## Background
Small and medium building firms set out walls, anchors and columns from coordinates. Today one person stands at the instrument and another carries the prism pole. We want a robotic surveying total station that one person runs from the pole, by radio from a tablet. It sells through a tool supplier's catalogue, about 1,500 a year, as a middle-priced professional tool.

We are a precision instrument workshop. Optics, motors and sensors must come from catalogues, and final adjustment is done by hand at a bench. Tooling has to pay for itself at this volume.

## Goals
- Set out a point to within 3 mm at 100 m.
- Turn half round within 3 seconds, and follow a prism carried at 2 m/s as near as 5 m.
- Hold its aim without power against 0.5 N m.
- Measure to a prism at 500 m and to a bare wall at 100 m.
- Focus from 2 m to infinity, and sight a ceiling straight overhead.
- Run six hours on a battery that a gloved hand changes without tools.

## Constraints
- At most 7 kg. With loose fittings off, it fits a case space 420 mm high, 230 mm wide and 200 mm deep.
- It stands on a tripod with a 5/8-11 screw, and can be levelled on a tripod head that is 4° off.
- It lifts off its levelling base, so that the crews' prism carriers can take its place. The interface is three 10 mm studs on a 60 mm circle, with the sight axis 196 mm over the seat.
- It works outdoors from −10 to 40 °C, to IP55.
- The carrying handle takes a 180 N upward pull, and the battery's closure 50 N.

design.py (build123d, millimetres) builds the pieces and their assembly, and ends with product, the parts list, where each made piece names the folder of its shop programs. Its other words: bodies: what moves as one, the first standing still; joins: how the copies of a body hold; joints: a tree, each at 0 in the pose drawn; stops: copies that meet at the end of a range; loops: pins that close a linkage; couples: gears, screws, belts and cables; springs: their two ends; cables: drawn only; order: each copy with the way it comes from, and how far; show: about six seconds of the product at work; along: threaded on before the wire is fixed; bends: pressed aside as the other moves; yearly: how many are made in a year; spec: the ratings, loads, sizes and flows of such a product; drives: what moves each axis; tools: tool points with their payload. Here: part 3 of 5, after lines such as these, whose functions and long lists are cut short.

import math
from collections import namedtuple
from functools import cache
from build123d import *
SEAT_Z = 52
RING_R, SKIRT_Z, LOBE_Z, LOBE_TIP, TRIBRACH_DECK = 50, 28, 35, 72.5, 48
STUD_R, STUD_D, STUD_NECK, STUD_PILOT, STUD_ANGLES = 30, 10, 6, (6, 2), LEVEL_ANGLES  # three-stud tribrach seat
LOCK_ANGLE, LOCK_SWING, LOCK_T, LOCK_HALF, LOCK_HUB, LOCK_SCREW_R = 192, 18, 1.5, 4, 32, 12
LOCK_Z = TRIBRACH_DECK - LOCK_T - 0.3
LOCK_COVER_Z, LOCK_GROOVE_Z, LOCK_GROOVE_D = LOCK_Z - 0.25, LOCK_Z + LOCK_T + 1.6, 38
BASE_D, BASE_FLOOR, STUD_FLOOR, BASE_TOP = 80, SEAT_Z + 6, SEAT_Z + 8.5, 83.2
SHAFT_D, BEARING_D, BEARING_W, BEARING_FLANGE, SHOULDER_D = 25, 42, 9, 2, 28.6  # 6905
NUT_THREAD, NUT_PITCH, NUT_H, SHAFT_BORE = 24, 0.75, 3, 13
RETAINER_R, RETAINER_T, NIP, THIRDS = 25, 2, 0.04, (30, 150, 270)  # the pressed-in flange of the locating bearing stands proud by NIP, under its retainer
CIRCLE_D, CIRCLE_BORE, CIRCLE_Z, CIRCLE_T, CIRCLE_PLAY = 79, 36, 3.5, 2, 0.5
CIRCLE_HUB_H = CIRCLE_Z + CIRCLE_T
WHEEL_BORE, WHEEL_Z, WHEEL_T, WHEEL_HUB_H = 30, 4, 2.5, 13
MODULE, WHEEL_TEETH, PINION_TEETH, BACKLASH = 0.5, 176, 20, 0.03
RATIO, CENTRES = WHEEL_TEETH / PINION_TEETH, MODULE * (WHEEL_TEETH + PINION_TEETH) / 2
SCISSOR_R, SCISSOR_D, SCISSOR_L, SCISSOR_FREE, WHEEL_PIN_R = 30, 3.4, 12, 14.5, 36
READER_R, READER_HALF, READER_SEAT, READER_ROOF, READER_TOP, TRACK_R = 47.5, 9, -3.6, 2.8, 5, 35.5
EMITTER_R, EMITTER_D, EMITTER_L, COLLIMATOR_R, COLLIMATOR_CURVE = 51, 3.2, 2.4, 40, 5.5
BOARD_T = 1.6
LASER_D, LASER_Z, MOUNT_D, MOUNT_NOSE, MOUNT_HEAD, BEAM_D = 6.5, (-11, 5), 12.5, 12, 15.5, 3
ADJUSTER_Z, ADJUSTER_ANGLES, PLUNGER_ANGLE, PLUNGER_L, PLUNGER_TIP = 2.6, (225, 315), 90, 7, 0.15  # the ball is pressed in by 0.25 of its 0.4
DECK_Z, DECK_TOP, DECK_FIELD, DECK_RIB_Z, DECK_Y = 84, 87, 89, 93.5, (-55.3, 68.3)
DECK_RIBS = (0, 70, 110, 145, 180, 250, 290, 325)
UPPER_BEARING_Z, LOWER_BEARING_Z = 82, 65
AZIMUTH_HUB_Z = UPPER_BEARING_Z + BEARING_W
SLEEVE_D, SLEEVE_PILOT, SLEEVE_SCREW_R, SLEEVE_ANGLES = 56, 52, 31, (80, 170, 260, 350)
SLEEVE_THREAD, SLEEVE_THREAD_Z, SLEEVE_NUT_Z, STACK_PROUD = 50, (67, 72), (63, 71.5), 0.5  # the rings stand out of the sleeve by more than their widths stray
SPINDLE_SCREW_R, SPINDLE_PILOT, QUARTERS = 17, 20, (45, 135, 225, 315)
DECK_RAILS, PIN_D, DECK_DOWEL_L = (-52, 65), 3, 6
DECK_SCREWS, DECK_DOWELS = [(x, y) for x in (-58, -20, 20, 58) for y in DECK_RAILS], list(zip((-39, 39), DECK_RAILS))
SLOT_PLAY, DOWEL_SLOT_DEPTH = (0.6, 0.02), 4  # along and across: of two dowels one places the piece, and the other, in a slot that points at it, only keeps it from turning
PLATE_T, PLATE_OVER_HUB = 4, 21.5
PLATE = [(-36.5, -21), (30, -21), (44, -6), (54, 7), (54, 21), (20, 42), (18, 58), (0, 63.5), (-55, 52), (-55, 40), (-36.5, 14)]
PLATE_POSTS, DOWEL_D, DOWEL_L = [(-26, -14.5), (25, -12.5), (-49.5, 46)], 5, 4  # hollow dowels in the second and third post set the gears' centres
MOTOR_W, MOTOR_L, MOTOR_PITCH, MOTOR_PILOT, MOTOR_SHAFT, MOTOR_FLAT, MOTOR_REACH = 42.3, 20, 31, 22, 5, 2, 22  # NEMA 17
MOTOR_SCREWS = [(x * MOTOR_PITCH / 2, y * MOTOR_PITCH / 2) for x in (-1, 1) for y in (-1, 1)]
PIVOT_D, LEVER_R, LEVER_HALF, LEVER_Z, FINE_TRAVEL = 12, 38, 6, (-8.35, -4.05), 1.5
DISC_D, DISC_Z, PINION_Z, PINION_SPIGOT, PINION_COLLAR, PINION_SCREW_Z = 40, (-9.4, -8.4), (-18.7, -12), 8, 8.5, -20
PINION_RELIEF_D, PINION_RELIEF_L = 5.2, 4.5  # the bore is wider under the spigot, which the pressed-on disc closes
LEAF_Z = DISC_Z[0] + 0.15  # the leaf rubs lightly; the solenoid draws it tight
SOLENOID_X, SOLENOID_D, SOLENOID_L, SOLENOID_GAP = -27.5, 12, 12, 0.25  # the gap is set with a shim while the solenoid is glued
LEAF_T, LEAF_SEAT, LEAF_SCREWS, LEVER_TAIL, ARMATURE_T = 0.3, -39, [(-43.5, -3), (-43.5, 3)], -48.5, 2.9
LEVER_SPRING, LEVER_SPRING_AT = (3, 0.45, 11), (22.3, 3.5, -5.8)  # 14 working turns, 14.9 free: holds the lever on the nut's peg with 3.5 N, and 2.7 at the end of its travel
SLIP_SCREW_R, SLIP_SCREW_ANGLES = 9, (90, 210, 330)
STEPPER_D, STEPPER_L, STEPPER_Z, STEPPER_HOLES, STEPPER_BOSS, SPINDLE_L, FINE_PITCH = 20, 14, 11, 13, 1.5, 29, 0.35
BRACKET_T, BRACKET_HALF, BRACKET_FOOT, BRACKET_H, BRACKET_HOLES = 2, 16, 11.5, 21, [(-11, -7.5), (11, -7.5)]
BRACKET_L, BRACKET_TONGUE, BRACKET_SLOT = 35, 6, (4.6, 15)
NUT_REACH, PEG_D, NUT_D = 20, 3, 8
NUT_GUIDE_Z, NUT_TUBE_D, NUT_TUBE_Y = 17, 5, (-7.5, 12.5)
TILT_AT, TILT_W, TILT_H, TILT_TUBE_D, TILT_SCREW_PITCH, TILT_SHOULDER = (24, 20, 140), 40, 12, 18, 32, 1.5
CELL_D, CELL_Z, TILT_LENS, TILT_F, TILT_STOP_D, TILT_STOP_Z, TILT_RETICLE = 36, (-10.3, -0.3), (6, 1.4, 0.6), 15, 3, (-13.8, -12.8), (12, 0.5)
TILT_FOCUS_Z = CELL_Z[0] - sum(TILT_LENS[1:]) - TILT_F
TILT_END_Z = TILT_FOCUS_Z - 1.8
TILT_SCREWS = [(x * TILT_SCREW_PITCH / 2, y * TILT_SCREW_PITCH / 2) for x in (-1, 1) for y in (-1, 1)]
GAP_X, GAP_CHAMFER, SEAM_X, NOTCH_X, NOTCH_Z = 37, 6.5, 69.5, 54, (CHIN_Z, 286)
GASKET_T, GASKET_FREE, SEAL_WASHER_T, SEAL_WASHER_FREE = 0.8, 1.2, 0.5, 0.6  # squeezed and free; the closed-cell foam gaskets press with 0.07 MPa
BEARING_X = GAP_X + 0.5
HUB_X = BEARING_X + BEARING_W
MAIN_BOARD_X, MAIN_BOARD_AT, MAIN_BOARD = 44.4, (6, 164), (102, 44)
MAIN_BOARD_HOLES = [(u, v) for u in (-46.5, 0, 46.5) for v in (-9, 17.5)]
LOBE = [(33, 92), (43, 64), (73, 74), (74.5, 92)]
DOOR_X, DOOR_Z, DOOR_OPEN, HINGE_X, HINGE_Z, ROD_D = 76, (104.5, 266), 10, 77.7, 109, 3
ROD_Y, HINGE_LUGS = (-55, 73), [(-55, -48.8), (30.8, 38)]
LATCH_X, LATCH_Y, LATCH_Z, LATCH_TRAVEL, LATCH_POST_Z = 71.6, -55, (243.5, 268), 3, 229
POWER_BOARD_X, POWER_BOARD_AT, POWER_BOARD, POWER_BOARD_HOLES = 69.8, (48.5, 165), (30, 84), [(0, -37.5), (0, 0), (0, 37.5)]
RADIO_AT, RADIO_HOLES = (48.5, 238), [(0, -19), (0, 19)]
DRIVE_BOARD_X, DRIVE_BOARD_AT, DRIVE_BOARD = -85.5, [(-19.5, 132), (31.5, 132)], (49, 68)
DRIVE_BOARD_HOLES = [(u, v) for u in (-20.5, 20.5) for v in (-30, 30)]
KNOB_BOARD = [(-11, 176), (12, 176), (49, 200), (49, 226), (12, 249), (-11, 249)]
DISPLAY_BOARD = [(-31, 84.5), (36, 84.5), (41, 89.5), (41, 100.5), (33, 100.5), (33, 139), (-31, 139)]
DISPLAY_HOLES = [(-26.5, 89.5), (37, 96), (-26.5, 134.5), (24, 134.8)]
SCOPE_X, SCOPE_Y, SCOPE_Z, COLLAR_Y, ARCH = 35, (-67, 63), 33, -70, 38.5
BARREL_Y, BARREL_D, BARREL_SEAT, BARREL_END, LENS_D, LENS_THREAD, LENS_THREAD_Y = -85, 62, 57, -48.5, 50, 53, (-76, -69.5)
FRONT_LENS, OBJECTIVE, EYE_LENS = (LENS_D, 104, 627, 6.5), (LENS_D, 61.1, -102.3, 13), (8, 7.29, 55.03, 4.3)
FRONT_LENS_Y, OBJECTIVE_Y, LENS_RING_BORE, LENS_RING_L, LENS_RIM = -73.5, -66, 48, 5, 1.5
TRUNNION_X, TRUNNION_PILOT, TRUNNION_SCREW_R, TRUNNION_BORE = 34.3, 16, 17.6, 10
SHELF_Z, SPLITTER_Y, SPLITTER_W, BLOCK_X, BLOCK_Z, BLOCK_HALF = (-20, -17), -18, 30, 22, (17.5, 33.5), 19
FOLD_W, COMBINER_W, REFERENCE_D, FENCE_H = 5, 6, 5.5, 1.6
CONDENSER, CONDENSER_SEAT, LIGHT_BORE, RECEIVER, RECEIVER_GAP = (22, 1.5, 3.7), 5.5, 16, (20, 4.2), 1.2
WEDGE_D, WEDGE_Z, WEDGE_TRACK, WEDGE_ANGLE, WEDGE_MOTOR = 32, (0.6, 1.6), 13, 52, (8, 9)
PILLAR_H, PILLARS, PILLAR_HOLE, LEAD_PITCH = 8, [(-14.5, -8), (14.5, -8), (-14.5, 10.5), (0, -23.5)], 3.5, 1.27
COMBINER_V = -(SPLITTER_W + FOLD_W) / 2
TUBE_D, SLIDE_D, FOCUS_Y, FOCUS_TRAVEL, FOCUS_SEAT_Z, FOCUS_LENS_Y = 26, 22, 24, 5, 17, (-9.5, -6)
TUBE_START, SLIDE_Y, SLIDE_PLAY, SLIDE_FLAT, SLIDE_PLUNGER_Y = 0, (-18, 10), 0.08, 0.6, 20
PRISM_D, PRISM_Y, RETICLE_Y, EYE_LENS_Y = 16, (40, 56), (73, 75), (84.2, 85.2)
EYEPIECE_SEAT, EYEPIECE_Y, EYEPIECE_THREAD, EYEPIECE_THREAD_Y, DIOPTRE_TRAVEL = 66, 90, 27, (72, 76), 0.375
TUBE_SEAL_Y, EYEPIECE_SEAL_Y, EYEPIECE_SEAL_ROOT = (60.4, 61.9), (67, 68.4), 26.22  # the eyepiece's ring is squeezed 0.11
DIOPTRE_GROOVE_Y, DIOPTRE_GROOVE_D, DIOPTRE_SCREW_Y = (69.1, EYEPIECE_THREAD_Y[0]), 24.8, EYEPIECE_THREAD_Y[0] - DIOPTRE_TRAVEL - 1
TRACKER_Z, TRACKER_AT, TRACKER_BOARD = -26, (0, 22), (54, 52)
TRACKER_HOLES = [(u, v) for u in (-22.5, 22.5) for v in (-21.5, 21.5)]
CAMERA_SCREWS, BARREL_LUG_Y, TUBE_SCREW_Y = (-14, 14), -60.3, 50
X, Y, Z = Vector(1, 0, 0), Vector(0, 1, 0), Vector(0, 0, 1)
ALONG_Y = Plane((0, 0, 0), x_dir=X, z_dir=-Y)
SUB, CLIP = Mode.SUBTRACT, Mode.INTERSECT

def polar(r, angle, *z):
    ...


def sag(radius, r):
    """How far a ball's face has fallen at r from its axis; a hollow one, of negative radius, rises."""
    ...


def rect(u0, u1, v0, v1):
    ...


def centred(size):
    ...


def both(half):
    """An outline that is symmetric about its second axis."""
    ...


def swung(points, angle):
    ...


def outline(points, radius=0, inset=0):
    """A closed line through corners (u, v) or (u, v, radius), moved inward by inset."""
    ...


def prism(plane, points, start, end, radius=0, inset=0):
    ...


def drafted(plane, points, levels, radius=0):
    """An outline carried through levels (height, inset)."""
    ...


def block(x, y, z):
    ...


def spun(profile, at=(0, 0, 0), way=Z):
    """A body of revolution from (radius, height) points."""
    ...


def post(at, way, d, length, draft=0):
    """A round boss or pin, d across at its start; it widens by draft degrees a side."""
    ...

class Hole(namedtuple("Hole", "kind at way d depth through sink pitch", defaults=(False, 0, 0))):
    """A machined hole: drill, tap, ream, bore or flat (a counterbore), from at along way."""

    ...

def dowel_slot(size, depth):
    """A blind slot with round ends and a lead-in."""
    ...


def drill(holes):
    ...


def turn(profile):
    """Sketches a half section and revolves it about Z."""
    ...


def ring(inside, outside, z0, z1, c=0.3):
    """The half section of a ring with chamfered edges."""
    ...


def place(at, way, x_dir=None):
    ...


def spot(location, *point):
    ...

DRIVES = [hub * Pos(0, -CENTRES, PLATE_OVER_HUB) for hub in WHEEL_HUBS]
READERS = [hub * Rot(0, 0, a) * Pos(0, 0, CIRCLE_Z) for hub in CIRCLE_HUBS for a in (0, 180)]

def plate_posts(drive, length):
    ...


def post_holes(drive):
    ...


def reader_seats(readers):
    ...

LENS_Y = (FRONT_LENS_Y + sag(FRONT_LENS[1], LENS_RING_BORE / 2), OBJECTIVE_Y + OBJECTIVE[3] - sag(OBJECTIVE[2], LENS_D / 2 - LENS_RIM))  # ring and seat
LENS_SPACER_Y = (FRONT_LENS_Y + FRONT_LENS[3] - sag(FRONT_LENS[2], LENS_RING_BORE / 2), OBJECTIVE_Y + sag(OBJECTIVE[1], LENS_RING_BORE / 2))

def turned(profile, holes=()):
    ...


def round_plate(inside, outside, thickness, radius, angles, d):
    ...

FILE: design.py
STUD_RELIEF_Z = (SEAT_Z + STUD_PILOT[1], SEAT_Z + STUD_PILOT[1] + 1.5)


def make_stud():
    r, n, p, (relief, start) = STUD_D / 2 - 0.04, STUD_NECK / 2, STUD_PILOT[0] / 2 - 0.01, STUD_RELIEF_Z
    with BuildPart() as stud:  # the greased cone of its head lifts the lock plate against the wave spring, which draws the base onto its seat with 300 N
        turn([(0, 42), (r - 1, 42), (r, 43), (r, LOCK_Z - 0.5), (n, LOCK_Z + 0.03), (n, TRIBRACH_DECK + 0.4), (r, TRIBRACH_DECK + 0.4), (r, SEAT_Z),
            (p, SEAT_Z), (p, relief - 0.5), (2.5, relief), (1.9, relief), (1.9, start), (2.5, start),
              (2.5, STUD_FLOOR - 0.8), (1.9, STUD_FLOOR - 0.2), (0, STUD_FLOOR - 0.2)])
        add(block((-6, 6), (-0.75, 0.75), (41, 43.5)), mode=SUB)
    return stud.part


def shaft_end(shoulder, hubs_end):
    """Bearing seat, relief and thread for the preload nut."""
    r, t, end = SHAFT_D / 2 + 0.005, NUT_THREAD / 2, hubs_end + NUT_H + 0.3
    return [(SHOULDER_D / 2, shoulder), (r, shoulder), (r, hubs_end - 2), (r - 0.3, hubs_end - 1.5), (t - 0.6, hubs_end - 1.5), (t - 0.6, hubs_end),
        (t, hubs_end), (t, end - 0.5), (t - 0.5, end), (SHAFT_BORE / 2 + 0.4, end), (SHAFT_BORE / 2, end - 0.4)]


AZIMUTH_NUT_Z, SPINDLE_FLANGE_Z = AZIMUTH_HUB_Z + CIRCLE_HUB_H + WHEEL_HUB_H, BASE_FLOOR + 4.3
SPINDLE_HOLES = [Hole("tap", polar(SPINDLE_SCREW_R, a, BASE_FLOOR), Z, 4, SPINDLE_FLANGE_Z - BASE_FLOOR, True) for a in QUARTERS]


def make_spindle():
    p = SPINDLE_PILOT / 2 - 0.015
    with BuildPart() as spindle:
        turn([(SHAFT_BORE / 2, SEAT_Z + 1), (p - 0.5, SEAT_Z + 1), (p, SEAT_Z + 1.5), (p, BASE_FLOOR), (22, BASE_FLOOR), (22, SPINDLE_FLANGE_Z),
            (SHOULDER_D / 2, SPINDLE_FLANGE_Z), *shaft_end(LOWER_BEARING_Z, AZIMUTH_NUT_Z)])
        drill(SPINDLE_HOLES)
    return spindle.part


SLEEVE_HOLES = [Hole("tap", polar(SLEEVE_SCREW_R, a, DECK_Z), -Z, 3, 4, True) for a in SLEEVE_ANGLES]
SLEEVE_RELIEF = (SLEEVE_THREAD - 1.4, (SLEEVE_THREAD_Z[1], SLEEVE_THREAD_Z[1] + 1.5))


def make_sleeve():
    b, p, t, top = BEARING_D / 2 + 0.01, SLEEVE_PILOT / 2 - 0.015, SLEEVE_THREAD / 2, AZIMUTH_HUB_Z + 1.5
    n, (end, shoulder), start, mouth = SLEEVE_RELIEF[0] / 2, SLEEVE_RELIEF[1], SLEEVE_THREAD_Z[0], LOWER_BEARING_Z + STACK_PROUD
    with BuildPart() as sleeve:  # the outer rings are bonded in it, and the nut clamps them against its shoulder
        turn([(b + 0.5, mouth), (n, mouth), (n, start - 0.7), (t, start), (t, end), (n, end), (n, shoulder), (SLEEVE_D / 2, shoulder), (SLEEVE_D / 2, DECK_Z - 4),
            (34.5, DECK_Z - 4), (34.5, DECK_Z), (p, DECK_Z), (p, top - 0.6), (p - 0.6, top), (19, top), (19, AZIMUTH_HUB_Z), (b, AZIMUTH_HUB_Z), (b, mouth + 0.5)])
        drill(SLEEVE_HOLES)
    return sleeve.part


SLEEVE_NUT_HOLES = [Hole("drill", polar(22.8, a, SLEEVE_NUT_Z[0]), Z, 2.5, LOWER_BEARING_Z - SLEEVE_NUT_Z[0], True) for a in (90, 270)]  # for a pin spanner


def make_sleeve_nut():
    r, t, (bottom, top) = SLEEVE_D / 2 - 0.5, SLEEVE_THREAD / 2, SLEEVE_NUT_Z
    with BuildPart() as nut:  # its lip bears on the lower outer ring, and never on the sleeve
        turn([(19, bottom), (r - 0.3, bottom), (r, bottom + 0.3), (r, top - 0.3), (r - 0.3, top), (t, top), (t, LOWER_BEARING_Z), (19, LOWER_BEARING_Z)])
        drill(SLEEVE_NUT_HOLES)
    return nut.part

SPACER_L = UPPER_BEARING_Z - LOWER_BEARING_Z - BEARING_W


def make_bearing_spacer(stock=0):
    with BuildPart() as spacer:  # ground parallel
        turn(ring(37.5, BEARING_D - 0.1, -stock, SPACER_L + stock))
    return spacer.part


def make_inner_spacer(stock=0):
    with BuildPart() as spacer:  # ground to suit its pair of bearings, for 80 N of preload; presses and nut bear on it, and not on the balls
        turn(ring(SHAFT_D + 0.1, 30, -stock, SPACER_L + stock))
    return spacer.part


RETAINER_HOLES = [Hole("drill", polar(RETAINER_R, a, RETAINER_T), -Z, 2.7, RETAINER_T, True, 5.6) for a in THIRDS]


def make_bearing_retainer():
    with BuildPart() as retainer:
        extrude(round_plate(38, 59, RETAINER_T, RETAINER_R, THIRDS, 2.7), RETAINER_T)
        drill(RETAINER_HOLES)
    return retainer.part


def hub_bore(height):
    r = SHAFT_D / 2 - 0.01
    return [(r + 0.3, height), (r, height - 0.3), (r, 0.4), (r + 0.4, 0), (SHOULDER_D / 2, 0)]


def make_circle_hub():
    spigot = CIRCLE_BORE / 2 - CIRCLE_PLAY
    with BuildPart() as hub:  # of a steel that expands as glass does; once it is pressed on, the circle is centred on its flange and bonded there with a soft adhesive
        turn([*hub_bore(CIRCLE_HUB_H), (SHOULDER_D / 2, 2), (25, 2), (25, CIRCLE_Z), (spigot, CIRCLE_Z), (spigot, CIRCLE_HUB_H - 0.3), (spigot - 0.3, CIRCLE_HUB_H)])
    return hub.part


def make_wheel_hub():
    r, parted, clip = WHEEL_BORE / 2, WHEEL_Z + WHEEL_T, WHEEL_Z + 2 * WHEEL_T + 0.05
    with BuildPart() as hub:  # the first wheel half is pressed on, the second runs free
        turn([*hub_bore(WHEEL_HUB_H), (SHOULDER_D / 2, 1), (18, 1), (18, WHEEL_Z), (r + 0.035, WHEEL_Z), (r + 0.035, parted - 0.3), (r - 0.02, parted),
            (r - 0.02, clip), (14.3, clip), (14.3, clip + 1.6), (r - 0.02, clip + 1.6),
              (r - 0.02, WHEEL_HUB_H - 0.3), (r - 0.3, WHEEL_HUB_H)])
    return hub.part


NUT_HOLES = [Hole("drill", polar(14.7, a, NUT_H), -Z, 2, NUT_H, True) for a in (0, 180)]  # for a pin spanner


def make_preload_nut():
    with BuildPart() as nut:
        turn(ring(NUT_THREAD, 34, 0, NUT_H))
        drill(NUT_HOLES)
    return nut.part


def teeth(count):
    """Involute teeth of 20 degrees, the first on the x axis."""
    pitch = MODULE * count / 2
    base, root, tip = pitch * math.cos(math.radians(20)), pitch - 1.25 * MODULE, pitch + MODULE
    involute = lambda r: math.tan(a := math.acos(min(base / r, 1))) - a
    half = lambda r: math.degrees((math.pi * MODULE / 2 - BACKLASH) / (2 * pitch) + involute(pitch) - involute(r))
    edges, foot = [], max(base, root)
    for k in range(count):
        up, down = [[polar(r, 360 * k / count + s * half(r)) for r in (root, foot, pitch, tip)] for s in (-1, 1)]
        edges += [Edge.make_line(up[0], up[1]), Edge.make_line(down[1], down[0])] if foot > root else []
        edges += [Edge.make_three_point_arc(*up[1:]), Edge.make_line(up[3], down[3]), Edge.make_three_point_arc(*down[:0:-1]),
            Edge.make_line(down[0], polar(root, 360 * (k + 1) / count - half(root)))]
    return Face(Wire(edges))


SCISSOR_POCKETS = [swung(rect(SCISSOR_R - 2.8, SCISSOR_R + 2.8, -SCISSOR_L / 2, SCISSOR_FREE - SCISSOR_L / 2 + 0.1), a) for a in (0, 180)]
SCISSOR_DEPTH = SCISSOR_D / 2 + 0.05
# Each spring has 9 working turns and presses with 14 N once it is wound: 0.84 N m for the two, more than the clamp holds.
# The springs are laid in slack. The free half is then wound until the teeth line up, and a pin, tight in it and loose in the other half, keeps it there.
WHEEL_HOLES = [Hole(kind, (0, s * WHEEL_PIN_R, WHEEL_T), -Z, d, WHEEL_T, True) for kind, s, d in (("ream", 1, 2), ("drill", -1, 2.3))]


def make_gear_wheel():
    with BuildPart() as wheel:  # one half of the split wheel
        with BuildSketch():
            add(teeth(WHEEL_TEETH))
            Circle(WHEEL_BORE / 2, mode=SUB)
        extrude(amount=WHEEL_T)
        add([prism(Plane.XY, p, WHEEL_T - SCISSOR_DEPTH, WHEEL_T + 1, 1.05) for p in SCISSOR_POCKETS], mode=SUB)
        drill(WHEEL_HOLES)
    return wheel.part


def coil(outer, wire, length):
    with BuildPart() as spring:
        with BuildSketch():
            Circle(outer / 2)
            Circle(outer / 2 - wire, mode=SUB)
        extrude(amount=length)
    return spring.part


WHEEL_SPRING, NUT_SPRING, LATCH_SPRING = (SCISSOR_D, 0.6, SCISSOR_L), (4.6, 0.35, NUT_REACH - STEPPER_BOSS - NUT_D / 2), (4, 0.45,
    LATCH_Z[1] - 8 - LATCH_Z[0] - 2.1)


def make_wheel_spring():
    return coil(*WHEEL_SPRING)


def make_nut_spring():
    return coil(*NUT_SPRING)


def make_lever_spring():
    return coil(*LEVER_SPRING)


def make_latch_spring():
    return coil(*LATCH_SPRING)


DECK_X = SEAM_X
DECK_STRIPS = [(DECK_Y[0] + 0.6, DECK_Y[0] + 7), (DECK_Y[1] - 7, DECK_Y[1] - 0.6)]


@cache
def deck_casting():
    with BuildPart() as deck:
        add(drafted(Plane.XY, rect(-DECK_X, DECK_X, *DECK_Y), [(DECK_Z, 0), (DECK_TOP, 0.15)], 1))
        add([drafted(Plane.XY, rect(-DECK_X + 0.6, DECK_X - 0.6, *y), [(DECK_TOP - 0.5, 0), (DECK_TOP + 0.5, 0.1)]) for y in DECK_STRIPS])  # stock
        add(spun([(0, DECK_Z - 0.5), (35, DECK_Z - 0.5), (35.5, DECK_Z + 0.5), (0, DECK_Z + 0.5)]))  # stock
        add(spun([(BASE_D / 2 + 0.8, DECK_Z + 1), (BASE_D / 2 + 1.1, DECK_Z - 4), (BASE_D / 2 + 3.2, DECK_Z - 4), (BASE_D / 2 + 3.6, DECK_Z + 1)]))  # labyrinth
        add(prism(Plane.YZ, LOBE, 60, 75, 3, 0.3) & drafted(Plane.XY, rect(DECK_X - 3, DECK_X, 20, 90), [(60, 0.25), (DECK_Z, 0)]))  # closes the socket's housing
        add(plate_posts(DRIVES[0], 29))
        add([post(at + Z * 0.5, -Z, 6, at.Z - DECK_TOP + 1, 3) for at, _ in reader_seats(READERS[:2])])
        field = rect(-DECK_X + 1.5, DECK_X - 1.5, DECK_Y[0] + 8.5, DECK_Y[1] - 8.5)  # thick and ribbed: the head leans by 5 seconds a N m on it
        add(drafted(Plane.XY, field, [(DECK_TOP - 0.5, 0), (DECK_FIELD, 0.2)], 2))
        for a in DECK_RIBS:
            rib = drafted(Plane.XY, swung(rect(35, 90, -1.7, 1.7), a), [(DECK_FIELD - 0.5, 0), (DECK_RIB_Z, 0.3)], 1)
            add(rib & drafted(Plane.XY, field, [(DECK_FIELD - 1, 0.5), (DECK_RIB_Z + 1, 2)]))
        add(post((0, 0, DECK_Z - 1), Z, SLEEVE_PILOT - 1.4, DECK_FIELD - DECK_Z + 2, 2), mode=SUB)
    return deck.part


DECK_HOLES = [
    *post_holes(DRIVES[0]),
    *[Hole("tap", at, way, 2.5, 4.2) for at, way in reader_seats(READERS[:2])],
    *[Hole("drill", polar(SLEEVE_SCREW_R, a, DECK_FIELD), -Z, 3.4, DECK_FIELD - DECK_Z + 0.5, True) for a in SLEEVE_ANGLES],
    *[Hole("drill", (x, y, DECK_TOP), -Z, 3.2, 3, True) for x, y in DECK_SCREWS], *[Hole("ream", (x, y, DECK_TOP), -Z, PIN_D, 3, True) for x, y in DECK_DOWELS],
    Hole("flat", (0, 0, DECK_Z - 0.5), Z, 72, 0.5), Hole("bore", (0, 0, DECK_Z), Z, SLEEVE_PILOT, DECK_FIELD - DECK_Z, True, SLEEVE_PILOT + 0.8)]
DECK_PADS = [*[(spot(DRIVES[0], u, v, -PLATE_T), -Z, 8) for u, v in PLATE_POSTS], *[(at, way, 6.5) for at, way in reader_seats(READERS[:2])]]


def make_deck():
    with BuildPart() as deck:
        add(deck_casting())
        add([post(at, -way, d, 1) for at, way, d in DECK_PADS] + [block((-70, 70), (y[0] - 1, y[1] + 1), (DECK_TOP, DECK_TOP + 0.7)) for y in DECK_STRIPS],
            mode=SUB)
        drill(DECK_HOLES)
    return deck.part


def make_reader_bracket():
    top, under, nose, tail = READER_TOP, READER_ROOF, TRACK_R - 0.7, EMITTER_R + EMITTER_L + 0.4
    with BuildPart() as bracket:  # its clear roof guides the emitter's light inward, through a collimating window, to a mirror face over the track
        add(drafted(Plane.XY, [(u, v) for v, u in both([(6.5, nose), (13.2, 44), (13.2, 51.5), (4.5, tail)])], [(under, 0), (top, 0.1)], 2))
        split(bisect_by=Plane((TRACK_R, 0, (top + under) / 2), z_dir=(1, 0, -1)))
        for v in (-READER_HALF, READER_HALF):  # its posts go over the heads of the board's screws and are glued to the board: it carries no load
            add(post((READER_R, v, READER_SEAT + BOARD_T), Z, 7.2, under - READER_SEAT - BOARD_T + 0.5, 1))
            add(spun([(0, -5), (2.45, -5), (2.35, under), (2.4, top + 1), (0, top + 1)], (READER_R, v, 0)), mode=SUB)
        add(block((COLLIMATOR_R - 1, COLLIMATOR_R + 3), (-4.3, 4.3), (2, 6)) - post((COLLIMATOR_R + COLLIMATOR_CURVE, 0, 1), Z, 2 * COLLIMATOR_CURVE, 6), mode=SUB)
        add(block((EMITTER_R, tail + 1), (-EMITTER_D / 2 - 0.03, EMITTER_D / 2 + 0.03), (2, 6)), mode=SUB)
    return bracket.part


# ---- Drive module
SLIP_SCREWS = [(u, CENTRES + v) for u, v in (polar(SLIP_SCREW_R, a) for a in SLIP_SCREW_ANGLES)]
BRACKET_SCREWS = [(LEVER_R + u, NUT_REACH + v) for u, v in BRACKET_HOLES]
PEG_SLOT = rect(LEVER_R - PEG_D / 2 - 0.03, LEVER_R + PEG_D / 2 + 0.03, -FINE_TRAVEL - PEG_D / 2 - 0.03, FINE_TRAVEL + PEG_D / 2 + 0.03)
PIVOT_Z = LEVER_Z[0] + 0.15
PLATE_SLOT, PLATE_SLOT_DEPTH = [DOWEL_D + play for play in SLOT_PLAY], DOWEL_L / 2 + 0.2
PLATE_SLOT_AT = place((*PLATE_POSTS[2], -PLATE_T), Z, Vector(PLATE_POSTS[2]) - Vector(PLATE_POSTS[1]))
PLATE_HOLES = [
    Hole("flat", (0, 0, 0), -Z, MOTOR_PILOT + 0.05, 2.2), Hole("drill", (0, 0, 0), -Z, MOTOR_SHAFT + 1, -PIVOT_Z, True),
    Hole("drill", (SOLENOID_X, 0, 0), -Z, SOLENOID_D + 2.5, PLATE_T, True),
    Hole("ream", (*PLATE_POSTS[1], -PLATE_T), Z, DOWEL_D, PLATE_SLOT_DEPTH, False, DOWEL_D + 0.5),
    Hole("ream", (0, CENTRES, 0), -Z, MOUNT_D, PLATE_T, True, MOUNT_D + 0.6), *[Hole("drill", (u, v, 0), -Z, 3.4, PLATE_T, True) for u, v in PLATE_POSTS],
    *[Hole("tap", (u, v, 0), -Z, 2.5, PLATE_T, True) for u, v in BRACKET_SCREWS],
    *[Hole("tap", (u, v, 0), -Z, 2, PLATE_T, True) for u, v in SLIP_SCREWS],
    *[Hole("drill", (u, v, -PLATE_T), Z, 3.2, PLATE_T, True, 6.75) for u, v in MOTOR_SCREWS]]
LEVER_SPRING_END = Vector(LEVER_SPRING_AT) + Y * LEVER_SPRING[2]
SPRING_LUG = rect(LEVER_SPRING_END.X - 2.7, LEVER_SPRING_END.X + 2.7, LEVER_SPRING_END.Y - 2, LEVER_SPRING_END.Y + 2.5)
SPRING_LUG_HOLES = [Hole("drill", LEVER_SPRING_END - Y * 2, Y, LEVER_SPRING[0] + 0.2, 2)]


def make_drive_plate():
    r = PIVOT_D / 2 - 0.02
    with BuildPart() as plate:
        add(prism(Plane.XY, PLATE, -PLATE_T, 0, 4))
        turn([(0, -1), (0, PIVOT_Z), (r - 0.3, PIVOT_Z), (r, PIVOT_Z + 0.3), (r, -1)])
        add(prism(Plane.XY, PEG_SLOT, -PLATE_T - 1, 1, PEG_D / 2 + 0.03), mode=SUB)
        add(PLATE_SLOT_AT * dowel_slot(PLATE_SLOT, PLATE_SLOT_DEPTH), mode=SUB)
        drill(PLATE_HOLES)
        add(prism(Plane.XY, SPRING_LUG, PIVOT_Z, -PLATE_T, 0.5))
        drill(SPRING_LUG_HOLES)
    return plate.part


LEVER_EDGE = [(LEVER_HALF, LEVER_TAIL), (LEVER_HALF, SOLENOID_X - 10), (8.7, SOLENOID_X - 3.5), (8.7, SOLENOID_X + 3.5), (LEVER_HALF, SOLENOID_X + 10), (9.3, -4),
    (9.3, 4), (LEVER_HALF, 14), (4.5, LEVER_R + 5.5)]
LEVER = [(v, u) for u, v in both(LEVER_EDGE)]
LEVER_SLOT = rect(LEVER_R - 2.2, LEVER_R + 2.2, -PEG_D / 2 - 0.015, PEG_D / 2 + 0.015)
LEVER_POCKET = rect(LEVER_SPRING_AT[0] - 2.8, LEVER_SPRING_AT[0] + 2.8, LEVER_SPRING_AT[1], 9)
LEVER_POCKET_Z = LEVER_SPRING_AT[2] - LEVER_SPRING[0] / 2 - 0.1
LEVER_HOLES = [Hole("ream", (0, 0, LEVER_Z[0]), Z, PIVOT_D, 4.3, True), Hole("ream", (SOLENOID_X, 0, LEVER_Z[0]), Z, SOLENOID_D, 4.3, True),
    *[Hole("tap", (u, v, LEAF_Z), Z, 2, LEVER_Z[1] - LEAF_Z, True) for u, v in LEAF_SCREWS]]


def make_fine_lever():
    with BuildPart() as lever:
        add(prism(Plane.XY, LEVER, LEAF_Z, LEVER_Z[1], 4))
        add(block((LEAF_SEAT, 50), (-15, 15), (LEAF_Z - 1, LEVER_Z[0])), mode=SUB)
        add(prism(Plane.XY, LEVER_SLOT, -10, 0, PEG_D / 2 + 0.015), mode=SUB)
        add(prism(Plane.XY, LEVER_POCKET, LEVER_POCKET_Z, 0, 1.3), mode=SUB)
        drill(LEVER_HOLES)
    return lever.part


PINION_HOLES = [Hole("tap", (0, -PINION_COLLAR / 2, PINION_SCREW_Z), Y, 2, 2.4, True)]


def make_pinion():
    r, collar = PINION_SPIGOT / 2 + 0.02, PINION_COLLAR / 2
    with BuildPart() as pinion:  # slides on the motor's shaft; a set screw in the collar bears on the flat
        with BuildSketch(Plane.XY.offset(PINION_Z[0])):
            add(teeth(PINION_TEETH))
        extrude(amount=PINION_Z[1] - PINION_Z[0])
        add(spun([(collar + 0.2, PINION_Z[0]), (collar + 2.2, PINION_Z[0] + 1.6), (collar + 2.2, PINION_Z[0])]), mode=SUB)  # lead-in
        turn([(0, -MOTOR_REACH), (collar - 0.3, -MOTOR_REACH), (collar, 0.3 - MOTOR_REACH), (collar, PINION_Z[1] - 1), (r, PINION_Z[1] - 1),
            (r, DISC_Z[1] - 0.4), (r - 0.3, DISC_Z[1] - 0.1), (0, DISC_Z[1] - 0.1)])
        Cylinder(MOTOR_SHAFT / 2 + 0.015, 50, mode=SUB)
        add(post((0, 0, DISC_Z[1] - 0.1), -Z, PINION_RELIEF_D, PINION_RELIEF_L), mode=SUB)
        drill(PINION_HOLES)
    return pinion.part


def make_clamp_disc():
    r = PINION_SPIGOT / 2
    with BuildPart() as disc:
        turn([(r, DISC_Z[1]), (r, PINION_Z[1] + 0.3), (r + 0.3, PINION_Z[1]), (6, PINION_Z[1]), (6, DISC_Z[0]), (DISC_D / 2, DISC_Z[0]),
            (DISC_D / 2, DISC_Z[1])])
    return disc.part


ARMATURE_HOLES = [Hole("tap", (0, 0, 0), Z, 2, ARMATURE_T, True)]


def make_armature():
    r = SOLENOID_D / 2 - 0.3
    with BuildPart() as armature:  # carries the solenoid's flux; it stands on a small boss, so that the leaf bends freely under it
        turn([(0, 0), (2, 0), (2, 0.4), (r, 0.4), (r, ARMATURE_T), (0, ARMATURE_T)])
        drill(ARMATURE_HOLES)
    return armature.part


def make_leaf_spring():
    with BuildPart() as leaf:
        with BuildSketch():
            add(Face(outline(rect(LEVER_TAIL + 0.5, 3 - DISC_D / 2, -LEVER_HALF, LEVER_HALF), 1.5)))
            with Locations(*LEAF_SCREWS, (SOLENOID_X, 0)):
                Circle(1.1, mode=SUB)
        extrude(amount=LEAF_T)
    return leaf.part


BRACKET_DRILLING = [*[Hole("tap", (s * STEPPER_HOLES, 0, STEPPER_Z), -Y, 2, BRACKET_T, True) for s in (-1, 1)],
    *[Hole("drill", (u, v, 0), Z, 2.9, BRACKET_T, True) for u, v in BRACKET_HOLES],
    Hole("ream", (0, 0, NUT_GUIDE_Z), -Y, PIN_D, BRACKET_T, True), Hole("ream", (0, -BRACKET_L, NUT_GUIDE_Z), Y, PIN_D, BRACKET_T, True)]


def bracket_plan(near, far):
    """Wide at the motor's end, a tongue at the other."""
    return both([(BRACKET_HALF, near), (BRACKET_HALF, -BRACKET_FOOT), (BRACKET_TONGUE, -BRACKET_FOOT), (BRACKET_TONGUE, far)])


def make_stepper_bracket():
    t, far = BRACKET_T, -BRACKET_L
    with BuildPart() as bracket:  # a U: its two legs hold the nut's guide rod
        add(prism(Plane.YZ, [(far, BRACKET_H), (far, 0, 2 * t), (0, 0, 2 * t), (0, BRACKET_H), (-t, BRACKET_H), (-t, t, t), (far + t, t, t), (far + t, BRACKET_H)],
            -BRACKET_HALF, BRACKET_HALF))
        add(prism(Plane.XY, bracket_plan(1, far - 1), -1, BRACKET_H + 1), mode=CLIP)
        add(Pos(0, -NUT_REACH) * prism(Plane.XY, centred(BRACKET_SLOT), -1, t + 1, BRACKET_SLOT[0] / 2), mode=SUB)
        add(post((0, 1, STEPPER_Z), -Y, 6.2, t + 2), mode=SUB)
        drill(BRACKET_DRILLING)
    return bracket.part


SPINDLE_NUT_HOLES = [Hole("tap", (0, NUT_D / 2, STEPPER_Z), -Y, 3, NUT_D, True, 0, FINE_PITCH), Hole("ream", (0, NUT_D / 2, NUT_GUIDE_Z), -Y, NUT_TUBE_D, NUT_D, True)]


def make_spindle_nut():
    r, p, low, high = NUT_D / 2, PEG_D / 2, STEPPER_Z - 4, NUT_GUIDE_Z + 4.5
    with BuildPart() as nut:
        turn([(0, PIVOT_Z), (p - 0.3, PIVOT_Z), (p, PIVOT_Z + 0.3), (p, low - 6), (2, low - 5.5), (2, low), (r, low), (r, high - 0.4), (r - 0.4, high),
            (0, high)])
        drill(SPINDLE_NUT_HOLES)
    return nut.part


NUT_TUBE_BORE = PIN_D + 0.03


def make_guide_tube():
    r, b, (start, end) = NUT_TUBE_D / 2 + 0.012, NUT_TUBE_BORE / 2, NUT_TUBE_Y
    with BuildPart() as tube:  # pressed through the nut
        turn([(b, start), (r - 0.3, start), (r, start + 0.3), (r, end - 0.3), (r - 0.3, end), (b, end)])
    return tube.part


TILT_HOLES = [*[Hole("drill", (u, v, 0), -Z, 2.7, TILT_H, True) for u, v in TILT_SCREWS], Hole("flat", (0, 0, 0), -Z, CELL_D + 0.1, -CELL_Z[0]),
    Hole("flat", (0, 0, 0), -Z, TILT_LENS[0] + 0.5, -TILT_STOP_Z[1]), Hole("drill", (0, 0, TILT_STOP_Z[1]), -Z, TILT_STOP_D, 1, True),
    Hole("flat", (0, 0, TILT_END_Z), Z, TILT_RETICLE[0] + 0.1, TILT_FOCUS_Z + TILT_RETICLE[1] - TILT_END_Z), Hole("flat", (0, 0, TILT_END_Z), Z, 10, TILT_STOP_Z[0] - TILT_END_Z)]


def make_tilt_housing():
    with BuildPart() as housing:  # the cell lies in its head; reticle and board close its tube
        add(prism(Plane.XY, centred((TILT_W, TILT_W)), -TILT_H, 0, 3))
        add(post((0, 0, -TILT_H), -Z, TILT_TUBE_D, -TILT_H - TILT_END_Z))
        drill(TILT_HOLES)
    return housing.part


MOUNT_HOLES = [Hole("tap", polar(MOUNT_HEAD / 2, a, ADJUSTER_Z), -Vector(polar(1, a)), d, 4.5, True) for a, d in (*zip(ADJUSTER_ANGLES, (2, 2)), (PLUNGER_ANGLE, 3))]


def make_laser_mount():
    r, head, land, (front, top) = MOUNT_D / 2 - 0.015, MOUNT_HEAD / 2, LASER_D / 2 + 0.025, LASER_Z
    # The laser pivots in the short land at the nose, and two screws aim it against a plunger. Then the room round it is filled with epoxy, from nose to tail.
    with BuildPart() as mount:
        turn([(BEAM_D / 2, -MOUNT_NOSE), (4.7, -MOUNT_NOSE), (5, 0.3 - MOUNT_NOSE), (5, -PLATE_T), (r - 0.3, -PLATE_T), (r, 0.3 - PLATE_T), (r, 0), (head, 0),
            (head, top - 0.3), (head - 0.3, top), (3.8, top), (3.8, front + 1.5), (land, front + 1.5), (land, front), (BEAM_D / 2, front)])
        drill(MOUNT_HOLES)
    return mount.part


# ---- Elevation axis and optics
TRUNNION_HOLES = [Hole("drill", polar(TRUNNION_SCREW_R, a, 2.6), -Z, 2.7, 2.6, True, 5.6) for a in QUARTERS]


def trunnion(hub):
    p, bore = TRUNNION_PILOT / 2 - 0.015, TRUNNION_BORE
    with BuildPart() as shaft:
        turn([(bore / 2, -4), (p - 0.5, -4), (p, -3.5), (p, 0), (BEARING_D / 2 - 0.2, 0), (BEARING_D / 2 - 0.2, 2.6), (SHOULDER_D / 2, 2.6),
            *shaft_end(BEARING_X - TRUNNION_X, HUB_X + hub - TRUNNION_X), (SHAFT_BORE / 2, 11), (bore / 2, 11)])
        drill(TRUNNION_HOLES)
    return shaft.part


def make_left_trunnion():
    return trunnion(WHEEL_HUB_H)


def make_right_trunnion():
    return trunnion(CIRCLE_HUB_H)


LENS_RING_HOLES = [Hole("drill", polar(25.2, a, LENS_Y[0] - LENS_RING_L), Z, 1, 1.5) for a in (90, 270)]


def make_lens_ring():
    r, front = LENS_THREAD / 2, LENS_Y[0] - LENS_RING_L
    with BuildPart() as lens_ring:
        turn([(24.3, front), (r - 0.4, front), (r, front + 0.4), (r, LENS_Y[0] - 0.5), (r - 0.5, LENS_Y[0]), (LENS_RING_BORE / 2, LENS_Y[0]),
            (LENS_RING_BORE / 2, front + 0.3)])
        drill(LENS_RING_HOLES)
    return lens_ring.part


def make_lens_spacer():
    with BuildPart() as spacer:
        turn(rect(LENS_RING_BORE / 2, LENS_D / 2 - 0.02, *LENS_SPACER_Y))
    return spacer.part


TUBE_HOLES = [Hole("drill", (0, TUBE_D / 2, SLIDE_PLUNGER_Y), -Y, 3.2, 2.4, True)]
TUBE_SLOT = rect(-PEG_D / 2 - 0.03, PEG_D / 2 + 0.03, FOCUS_Y - FOCUS_TRAVEL - PEG_D / 2 - 0.03, FOCUS_Y + FOCUS_TRAVEL + PEG_D / 2 + 0.03)


def groove(outside, root, y):
    return [(outside, y[0]), (root, y[0]), (root, y[1]), (outside, y[1])]


def make_focus_tube():
    r, b, t, (start, end) = TUBE_D / 2 - 0.015, SLIDE_D / 2, EYEPIECE_THREAD / 2, EYEPIECE_THREAD_Y
    with BuildPart() as tube:
        turn([(b + 0.4, TUBE_START), (r - 0.5, TUBE_START), (r, TUBE_START + 0.5), *groove(r, 12.2, TUBE_SEAL_Y), (r, SCOPE_Y[1]), (16, SCOPE_Y[1]),
            (16, EYEPIECE_SEAT), (13.95, EYEPIECE_SEAT), *groove(13.95, EYEPIECE_SEAL_ROOT / 2, EYEPIECE_SEAL_Y),
            *groove(13.95, DIOPTRE_GROOVE_D / 2, DIOPTRE_GROOVE_Y)[:3], (t, start), (t, end - 0.5), (t - 0.5, end), (b + 0.3, end), (b, end - 0.3),
            (b, TUBE_START + 0.4)])
        add(prism(ALONG_Y, TUBE_SLOT, 8, 15, PEG_D / 2 + 0.03), mode=SUB)
        drill(TUBE_HOLES)
    return tube.part


SLIDE_HOLES = [Hole("ream", (0, SLIDE_FLAT - SLIDE_D / 2, 0), Y, PEG_D + 0.02, 4, True)]


def make_focus_slide():
    r, (front, rear) = (SLIDE_D - SLIDE_PLAY) / 2, SLIDE_Y
    with BuildPart() as slide:  # a plunger keeps it on the two edges of its flat with six times its weight; it runs in optical grease
        turn([(9.5, front), (r - 0.4, front), (r, front + 0.4), (r, rear - 0.4), (r - 0.4, rear), (7, rear), (7, FOCUS_LENS_Y[1]), (8.03, FOCUS_LENS_Y[1]),
            (8.03, FOCUS_LENS_Y[0] - 0.5), (9.5, FOCUS_LENS_Y[0] - 2)])
        add(block((-6, 6), (-SLIDE_D, SLIDE_FLAT - SLIDE_D / 2), (front, rear)), mode=SUB)
        drill(SLIDE_HOLES)
    return slide.part


def make_prism_mount():
    with BuildPart() as mount:
        turn(ring(PRISM_D + 0.06, SLIDE_D - 0.06, *PRISM_Y))
    return mount.part


EYEPIECE_HOLES = [Hole("tap", (0, 16, DIOPTRE_SCREW_Y), -Y, 2, 2.3, True)]  # for the stop screw


def make_eyepiece():
    t, mouth, floor, seat = EYEPIECE_THREAD / 2, EYEPIECE_SEAT + DIOPTRE_TRAVEL, EYEPIECE_THREAD_Y[1] + 2, EYE_LENS_Y[1] + EYE_LENS[3] - sag(EYE_LENS[2], 3.5)
    with BuildPart() as eyepiece:  # turns on the focus tube to suit the eye: 5 dioptres each way; its outside is knurled
        turn([(14.5, mouth), (16, mouth), (16, EYEPIECE_Y - 5), (12, EYEPIECE_Y), (3.5, EYEPIECE_Y), (3.5, seat), (4.03, seat), (4.03, floor), (t, floor),
            (t, EYEPIECE_THREAD_Y[0]), (14, EYEPIECE_THREAD_Y[0]), (14, mouth + 0.5)])
        drill(EYEPIECE_HOLES)
    return eyepiece.part


BLOCK_H = BLOCK_Z[1] - BLOCK_Z[0]
BLOCK_REAR, WEDGE_AT = 16.5, polar(WEDGE_TRACK, WEDGE_ANGLE)
BLOCK_LINE = both([(BLOCK_HALF, COMBINER_V - 8.5), (BLOCK_HALF, -5.5), (BLOCK_X + 4.5, -5.5), (BLOCK_X + 4.5, 5.5), (BLOCK_HALF, 5.5), (BLOCK_HALF, BLOCK_REAR)])
COMBINER_SEAT, COMBINER_POCKET = (BLOCK_H + COMBINER_W) / 2, [(u, COMBINER_V + v) for u, v in centred((COMBINER_W + 0.05, COMBINER_W + 0.05))]
WEDGE_NOTCH = (3, 8)  # for the motor's lead
BLOCK_HOLES = [Hole("flat", (0, 0, 0), Z, CONDENSER[0] + 0.05, CONDENSER_SEAT), Hole("drill", (0, 0, BLOCK_H), -Z, LIGHT_BORE, BLOCK_H - CONDENSER_SEAT, True),
    Hole("flat", (*WEDGE_AT, BLOCK_H), -Z, WEDGE_MOTOR[0] + 0.05, WEDGE_MOTOR[1]),
    *[Hole("flat", (u, COMBINER_V + v, 0), Z, 2.5, COMBINER_SEAT) for u, v in centred((COMBINER_W - 1, COMBINER_W - 1))],  # free the pocket's corners
    Hole("ream", (0, COMBINER_V, BLOCK_H), -Z, REFERENCE_D, BLOCK_H - COMBINER_SEAT, True, REFERENCE_D + 0.6),
    *[Hole("tap", (u, v, BLOCK_H), -Z, 2.5, 6) for u, v in PILLARS],
    Hole("ream", (-BLOCK_X, 0, 0), Z, DOWEL_D, PLATE_SLOT_DEPTH, False, DOWEL_D + 0.5),
    *[h for s in (-1, 1) for h in (Hole("flat", (s * BLOCK_X, 0, BLOCK_H), -Z, 6, 10), Hole("drill", (s * BLOCK_X, 0, BLOCK_H), -Z, 3.2, BLOCK_H, True),
        Hole("flat", (s * BLOCK_HALF, COMBINER_V, BLOCK_H / 2), X * -s, MOUNT_D, MOUNT_NOSE + 0.5),
        Hole("drill", (s * BLOCK_HALF, COMBINER_V, BLOCK_H / 2), X * -s, 4, BLOCK_HALF - 3, True))]]


def make_distance_block():
    (u, v), (width, depth) = WEDGE_AT, WEDGE_NOTCH
    with BuildPart() as carrier:
        add(prism(Plane.XY, BLOCK_LINE, 0, BLOCK_H, 3.5))
        add(prism(Plane.XY, COMBINER_POCKET, -1, COMBINER_SEAT), mode=SUB)
        add(Pos(BLOCK_X, 0, 0) * dowel_slot(PLATE_SLOT, PLATE_SLOT_DEPTH), mode=SUB)  # points at the other dowel
        add(block((u - width / 2, u + width / 2), (v, BLOCK_REAR + 1), (BLOCK_H - depth, BLOCK_H + 1)), mode=SUB)
        drill(BLOCK_HOLES)
    return carrier.part

def make_hinge_rod():
    r = ROD_D / 2
    with BuildPart() as rod:
        turn([(0, ROD_Y[0]), (r - 0.4, ROD_Y[0]), (r, ROD_Y[0] + 0.4), (r, ROD_Y[1] - 0.2), (r - 0.2, ROD_Y[1]), (0, ROD_Y[1])])
        add(block((-2, 2), (-0.5, 0.5), (ROD_Y[1] - 1.2, ROD_Y[1] + 1)), mode=SUB)  # for a screwdriver; the other end is threaded M3
    return rod.part


# ---- Bare boards: outline, screw holes and their size
READER_BOARD_R = 40.75
BOARDS = {
    "Main board": (centred(MAIN_BOARD), MAIN_BOARD_HOLES, 2.7), "Drive board": (centred(DRIVE_BOARD), DRIVE_BOARD_HOLES, 2.4),
    "Power board": (centred(POWER_BOARD), POWER_BOARD_HOLES, 2.4),
    "Display board": (DISPLAY_BOARD, DISPLAY_HOLES, 2.4), "Knob board": ([(-y, z) for y, z in KNOB_BOARD], [], 0),
    "Tracker board": (centred(TRACKER_BOARD), TRACKER_HOLES, 2.7),
    "Distance board": (rect(-21, 21, -29, 26), PILLARS, PILLAR_HOLE), "Tilt image sensor": (both([(5, -6), (7.8, -1.5), (7.8, 26)]), [], 0),
    "Reader board": (centred((22.5, 26)), [(READER_R - READER_BOARD_R, v) for v in (-READER_HALF, READER_HALF)], 2.7)}


# Sockets: place on the board, turn and kind. Under the battery's bay they are entered from the side, at the board's edges.
SOCKETS = {
    "Main board": {"power": (28.5, 16.5, 180, "PH side"), "bus": (-31, -16.5, 0, "PH side"), "display": (-12.5, -18.5, 0, "GH side"),
        "plummet": (-1, -18.5, 0, "GH side"), "tilt": (9.5, -18.5, 0, "GH side"), "reader 1": (35.5, -18.5, 0, "GH side"), "reader 2": (22.5, -18.5, 0, "GH side"),
        "reader 3": (-30, 18.5, 180, "GH side"), "reader 4": (-11, 18.5, 180, "GH side"), "radio": (9.5, 18.5, 180, "GH side")},
    "Drive board": {"in": (0, -27, 0, "PH"), "out": (0, 27, 180, "PH"), "coarse": (-18, 14, 90, "PH"), "fine": (20, 18, 90, "GH"), "clamp": (20, 7, 90, "GH"),
        "knobs": (20, -14, 90, "GH")},
    "Power board": {"battery": (0, -28, 0, "PH"), "socket": (0, -18.5, 0, "PH"), "main": (0, 28, 0, "PH")}, "Display board": {"main": (-18, 109.5, 0, "GH")},
    "Knob board": {"drive": (-14, 231, 0, "GH")},
    "Tracker board": {"distance": (0, 21.5, 180, "GH"), "camera": (0, 14.5, 180, "SH"), "focus": (-22.5, 8, 90, "GH"), "guide": (22.5, 8, 90, "GH"),
        "wedge": (15, 10, 90, "SH")},
    "Distance board": {"tracker": (0, 21.5, 180, "GH"), "bus": (-17, -19, 90, "GH"), "red laser": (-9, -25.5, 0, "SH"),
        "infrared laser": (9, -25.5, 0, "SH")},
    "Reader board": {"main": (7.4, 0, 90, "SH side"), "emitter": (1, -0.6, 0, "LEADS")}, "Tilt image sensor": {"main": (0, 22.3, 180, "SH side")}}
# Where the wires leave a mated plug: how far toward the socket's mouth, and how high over the board.
PLUG_BACKS = {"PH": (0, 8.6), "GH": (0, 7.3), "SH": (0, 6.3), "LEADS": (0, 0.5), "PH side": (6.5, 3.3), "GH side": (4.6, 2.4), "SH side": (4.5, 1.5)}


def bare_board(name):
    line, holes, d = BOARDS[name]
    with BuildPart() as board:
        with BuildSketch():
            add(Face(outline(line)))
            for at in holes:
                with Locations(at):
                    Circle(d / 2, mode=SUB)
        extrude(amount=BOARD_T)
    return board.part


def make_main_board():
    return bare_board("Main board")


def make_drive_board():
    return bare_board("Drive board")


def make_power_board():
    return bare_board("Power board")


def make_display_board():
    return bare_board("Display board")


def make_knob_board():
    return bare_board("Knob board")


def make_tracker_board():
    return bare_board("Tracker board")


RECEIVER_LEADS, REFERENCE_LEADS = [[((k - (n - 1) / 2) * LEAD_PITCH, v) for k in range(n)] for n, v in ((5, 0), (4, COMBINER_V))]


def make_distance_board():
    with BuildPart() as board:
        add(bare_board("Distance board"))
        add([post((u, v, -1), Z, 0.65, BOARD_T + 2) for u, v in RECEIVER_LEADS + REFERENCE_LEADS], mode=SUB)
    return board.part


def make_reader_board():
    return bare_board("Reader board")


def make_tilt_image_sensor():
    return bare_board("Tilt image sensor")


# ---- Bought parts
CAP_HEADS, PAN_HEADS = {2: (3.8, 2), 2.5: (4.5, 2.5), 3: (5.5, 3), 4: (7, 4)}, {2: (4, 1.6), 2.2: (4.2, 1.8), 2.5: (5, 2.1), 2.9: (5.5, 2.4), 3: (5.6, 2.4)}


@cache
def make_screw(name):
    """A standard screw by its name, such as ISO4762 M3x8."""
    kind, size = name.split()
    d, length = map(float, size.lstrip("M").split("x"))
    r, point = d / 2, 0.8 * d if kind == "TAPPING" else 0.12 * d
    tip = [(0, -length), (0.2 * r if kind == "TAPPING" else r - point, -length), (r, point - length)]
    with BuildPart() as screw:
        if kind == "ISO4762":
            w, top = CAP_HEADS[d]
            turn([*tip, (r, 0), (w / 2, 0), (w / 2, 0.9 * top), (w / 2 - 0.1 * top, top), (0, top)])
        elif kind == "ISO10642":
            top = 0
            turn([*tip, (r, -0.62 * d), (1.12 * d, 0), (0, 0)])
        elif kind == "ISO4026":
            top = 0
            turn([*tip, (r, 0), (0, 0)])
        else:
            w, top = PAN_HEADS[d]
            turn([*tip, (r, 0), (w / 2, 0), (w / 2, 0.45 * top), (0.3 * w, top), (0, top)])
        with BuildSketch(Plane.XY.offset(top)):
            if kind in ("TAPPING", "ISO7045"):
                Rectangle(d, 0.22 * d)
                Rectangle(0.22 * d, d)
            else:
                RegularPolygon((0.25 if kind == "ISO4026" else 0.35) * d, 6, major_radius=False)
        extrude(amount=-0.45 * d, mode=SUB)
    return screw.part


def disc(d, z0, z1, bore=0):
    return turned(rect(bore / 2, d / 2, z0, z1))


def lens(d, edge, bulge):
    r = d / 2 - 0.05
    with BuildPart() as glass:
        Cylinder(d / 2, edge, align=(Align.CENTER, Align.CENTER, Align.MIN))
        with BuildSketch(Plane.XZ):
            with BuildLine():
                RadiusArc((0, edge + bulge), (r, edge), (r * r + bulge * bulge) / (2 * bulge))
                Polyline((r, edge), (0, edge), (0, edge + bulge))
            make_face()
        revolve(axis=Axis.Z)
    return glass.part


def thick_lens(d, front, rear, thickness):
    """A singlet or a cemented pair, from its front vertex toward +z; a hollow rear face has a flat rim."""
    r = d / 2
    rim = r - LENS_RIM * (rear < 0)
    edge = thickness - sag(rear, rim)
    with BuildPart() as glass:
        with BuildSketch(Plane.XZ):
            with BuildLine():
                RadiusArc((r, sag(front, r)), (0, 0), front)
                Line((0, 0), (0, thickness))
                RadiusArc((0, thickness), (rim, edge), rear)
                Polyline(*[(rim, edge)] * (rim < r), (r, edge), (r, sag(front, r)))
            make_face()
        revolve(axis=Axis.Z)
    return glass.part


def make_fold_prism():
    half = FOLD_W / 2
    with BuildPart() as glass:
        add(prism(Plane.YZ, [(half, -half), (half, half), (-half, -half)], -half, half))
    return glass.part


def make_plunger():
    """From the tip of its ball toward -z."""
    with BuildPart() as plunger:
        turn(ring(0, 3, -PLUNGER_L - PLUNGER_TIP, -PLUNGER_TIP, 0.24)[1:5] + [(0, -PLUNGER_TIP), (0, -PLUNGER_L - PLUNGER_TIP)])
        with Locations((0, 0, -0.75)):
            Sphere(0.75)
        add(block((-2, 2), (-0.2, 0.2), (-PLUNGER_L - 1, 0.5 - PLUNGER_L - PLUNGER_TIP)), mode=SUB)
    return plunger.part


def make_wave_spring():
    """Under its crests at z = 0; drawn 0.3 into the lock plate, and free 0.6 higher still."""
    wave = lambda r: Edge.make_spline([polar(r, a, 0.6 * math.cos(math.radians(4 * a)) - 1.3) for a in range(0, 360, 15)], periodic=True)
    with BuildPart() as spring:
        add(Solid.extrude(Face.make_surface_from_curves(wave(LOCK_HUB / 2 + 0.1), wave(LOCK_GROOVE_D / 2 - 0.1)), Z * 0.7))
    return spring.part


def seal_washer(outside, bore):
    """Lies under a head or flange at z = 0, and is drawn as thick as it is free."""
    return disc(outside, -SEAL_WASHER_FREE, 0, bore)


def o_ring(bore, cord):
    with BuildPart() as seal:
        Torus((bore + cord) / 2, cord / 2)
    return seal.part


def make_inner_ring():
    return turned(ring(SHAFT_D, 30.4, 0, BEARING_W))


def outer_ring(flange):
    r, w = BEARING_D / 2, BEARING_W
    rim = [(r, w - BEARING_FLANGE), (22.5, w - BEARING_FLANGE), (22.5, w)] if flange else [(r, w - 0.3), (r - 0.3, w)]
    return turned([(15.25, 0.3), (18.4, 0.3), (18.4, 0), (r - 0.3, 0), (r, 0.3), *rim, (18.4, w), (18.4, w - 0.3), (15.25, w - 0.3)])


def make_circlip():
    with BuildPart() as clip:  # DIN 471, 30 x 1.5
        with BuildSketch():
            with Locations((0, -0.8)):
                Circle(17)
            with Locations((-3.3, 16.7), (3.3, 16.7)):
                Circle(2.4)
                Circle(1, mode=SUB)
            Circle(14.3, mode=SUB)
            with Locations((0, 17)):
                Rectangle(2, 10, mode=SUB)
        extrude(amount=1.5)
    return clip.part


def make_coarse_stator():
    half = MOTOR_W / 2
    with BuildPart() as motor:
        add(prism(Plane.XY, [p for a in range(0, 360, 90) for p in swung([(half, half - 4.5), (half - 4.5, half)], a)], 0, MOTOR_L))
        add(post((0, 0, 0), -Z, MOTOR_PILOT, 2))
        add([post((0, 0, -3), Z, MOTOR_SHAFT + 0.06, MOTOR_L)] + [post((u, v, 0), Z, 3, 4.5) for u, v in MOTOR_SCREWS], mode=SUB)
    return motor.part


def make_coarse_rotor():
    r = MOTOR_SHAFT / 2
    with BuildPart() as shaft:
        turn([(0, -MOTOR_REACH), (r - 0.3, -MOTOR_REACH), (r, 0.3 - MOTOR_REACH), (r, MOTOR_L - 3.1), (0, MOTOR_L - 3.1)])
        add(block((-r, r), (-r - 1, -MOTOR_FLAT), (-MOTOR_REACH, 15 - MOTOR_REACH)), mode=SUB)
    return shaft.part


def make_fine_stator():
    with BuildPart() as motor:
        turn([(0, -STEPPER_BOSS), (3, -STEPPER_BOSS), (3, 0), (STEPPER_D / 2, 0), (STEPPER_D / 2, STEPPER_L), (0, STEPPER_L)])
        add(prism(Plane.XY, rect(-16, 16, -4, 4), 0, 0.8, 3))
        add([post((s * STEPPER_HOLES, 0, -1), Z, 2.2, 3) for s in (-1, 1)] + [post((0, 0, -2), Z, 3.06, STEPPER_L)], mode=SUB)
    return motor.part


def make_fine_rotor():
    return turned([(0, -SPINDLE_L), (1.2, -SPINDLE_L), (1.5, 0.3 - SPINDLE_L), (1.5, STEPPER_L - 2.1), (0, STEPPER_L - 2.1)])


def make_slip_ring_stator():
    return turned([(4.05, -20), (6.2, -20), (6.2, 0), (12, 0), (12, 2), (0, 2), (0, -4), (4.05, -4)],
        [Hole("drill", polar(SLIP_SCREW_R, a, 2), -Z, 2.3, 2, True) for a in SLIP_SCREW_ANGLES])


def make_camera():
    with BuildPart() as camera:
        add([block((-10, 10), (-10, 10), (-10, 0)), block((-17, 17), (-3.5, 3.5), (-1.5, 0)), post((0, 0, 0), Z, 12, 6)])
        add([post((x, 0, -2), Z, 2.2, 3) for x in CAMERA_SCREWS], mode=SUB)
    return camera.part


def canned(d, z, at, leads):
    """A receiver under the distance board, with its leads through it."""
    with BuildPart() as can:
        add([post((*at, z[0]), Z, d, z[1] - z[0]), *[post((u, v, z[1]), Z, 0.6, BOARD_T + 0.8 - z[1]) for u, v in leads]])
    return can.part


def make_wedge_stator():
    d, length = WEDGE_MOTOR
    return turned([(0, -length), (d / 2, -length), (d / 2, 0), (0.78, 0), (0.78, 2 - length), (0, 2 - length)])


def make_wedge_rotor():
    (seat, top), end = WEDGE_Z, 2.1 - WEDGE_MOTOR[1]
    return turned([(0, end), (0.75, end), (0.75, 0.2), (3.5, 0.2), (3.5, seat), (1.47, seat), (1.47, top), (0, top)])


def make_board_pillar():
    with BuildPart() as pillar:
        add([hex_nut(5, 2.5, PILLAR_H), post((0, 0, -5), Z, 2.5, PILLAR_H)])
    return pillar.part


def make_hollow_dowel():
    return turned(ring(3.2, DOWEL_D, -DOWEL_L / 2, DOWEL_L / 2))


def dowel_pin(d, length, chamfer=0.3):
    return turned([(0, 0), *ring(0, d, 0, length, chamfer)[1:5], (0, length)])


def make_radio():
    with BuildPart() as radio:
        add([block((-13, 13), (-23, 23), (0, BOARD_T)), block((-11, 11), (-14, 14), (0, 5))])
        add([post((u, v, -1), Z, 2.4, 3) for u, v in RADIO_HOLES], mode=SUB)
    return radio.part


def slab(x, y, z):
    with BuildPart() as part:
        add(block(x, y, z))
    return part.part


def pane(size):
    return slab(*[(-side / 2, side / 2) for side in size[:2]], (0, size[2]))
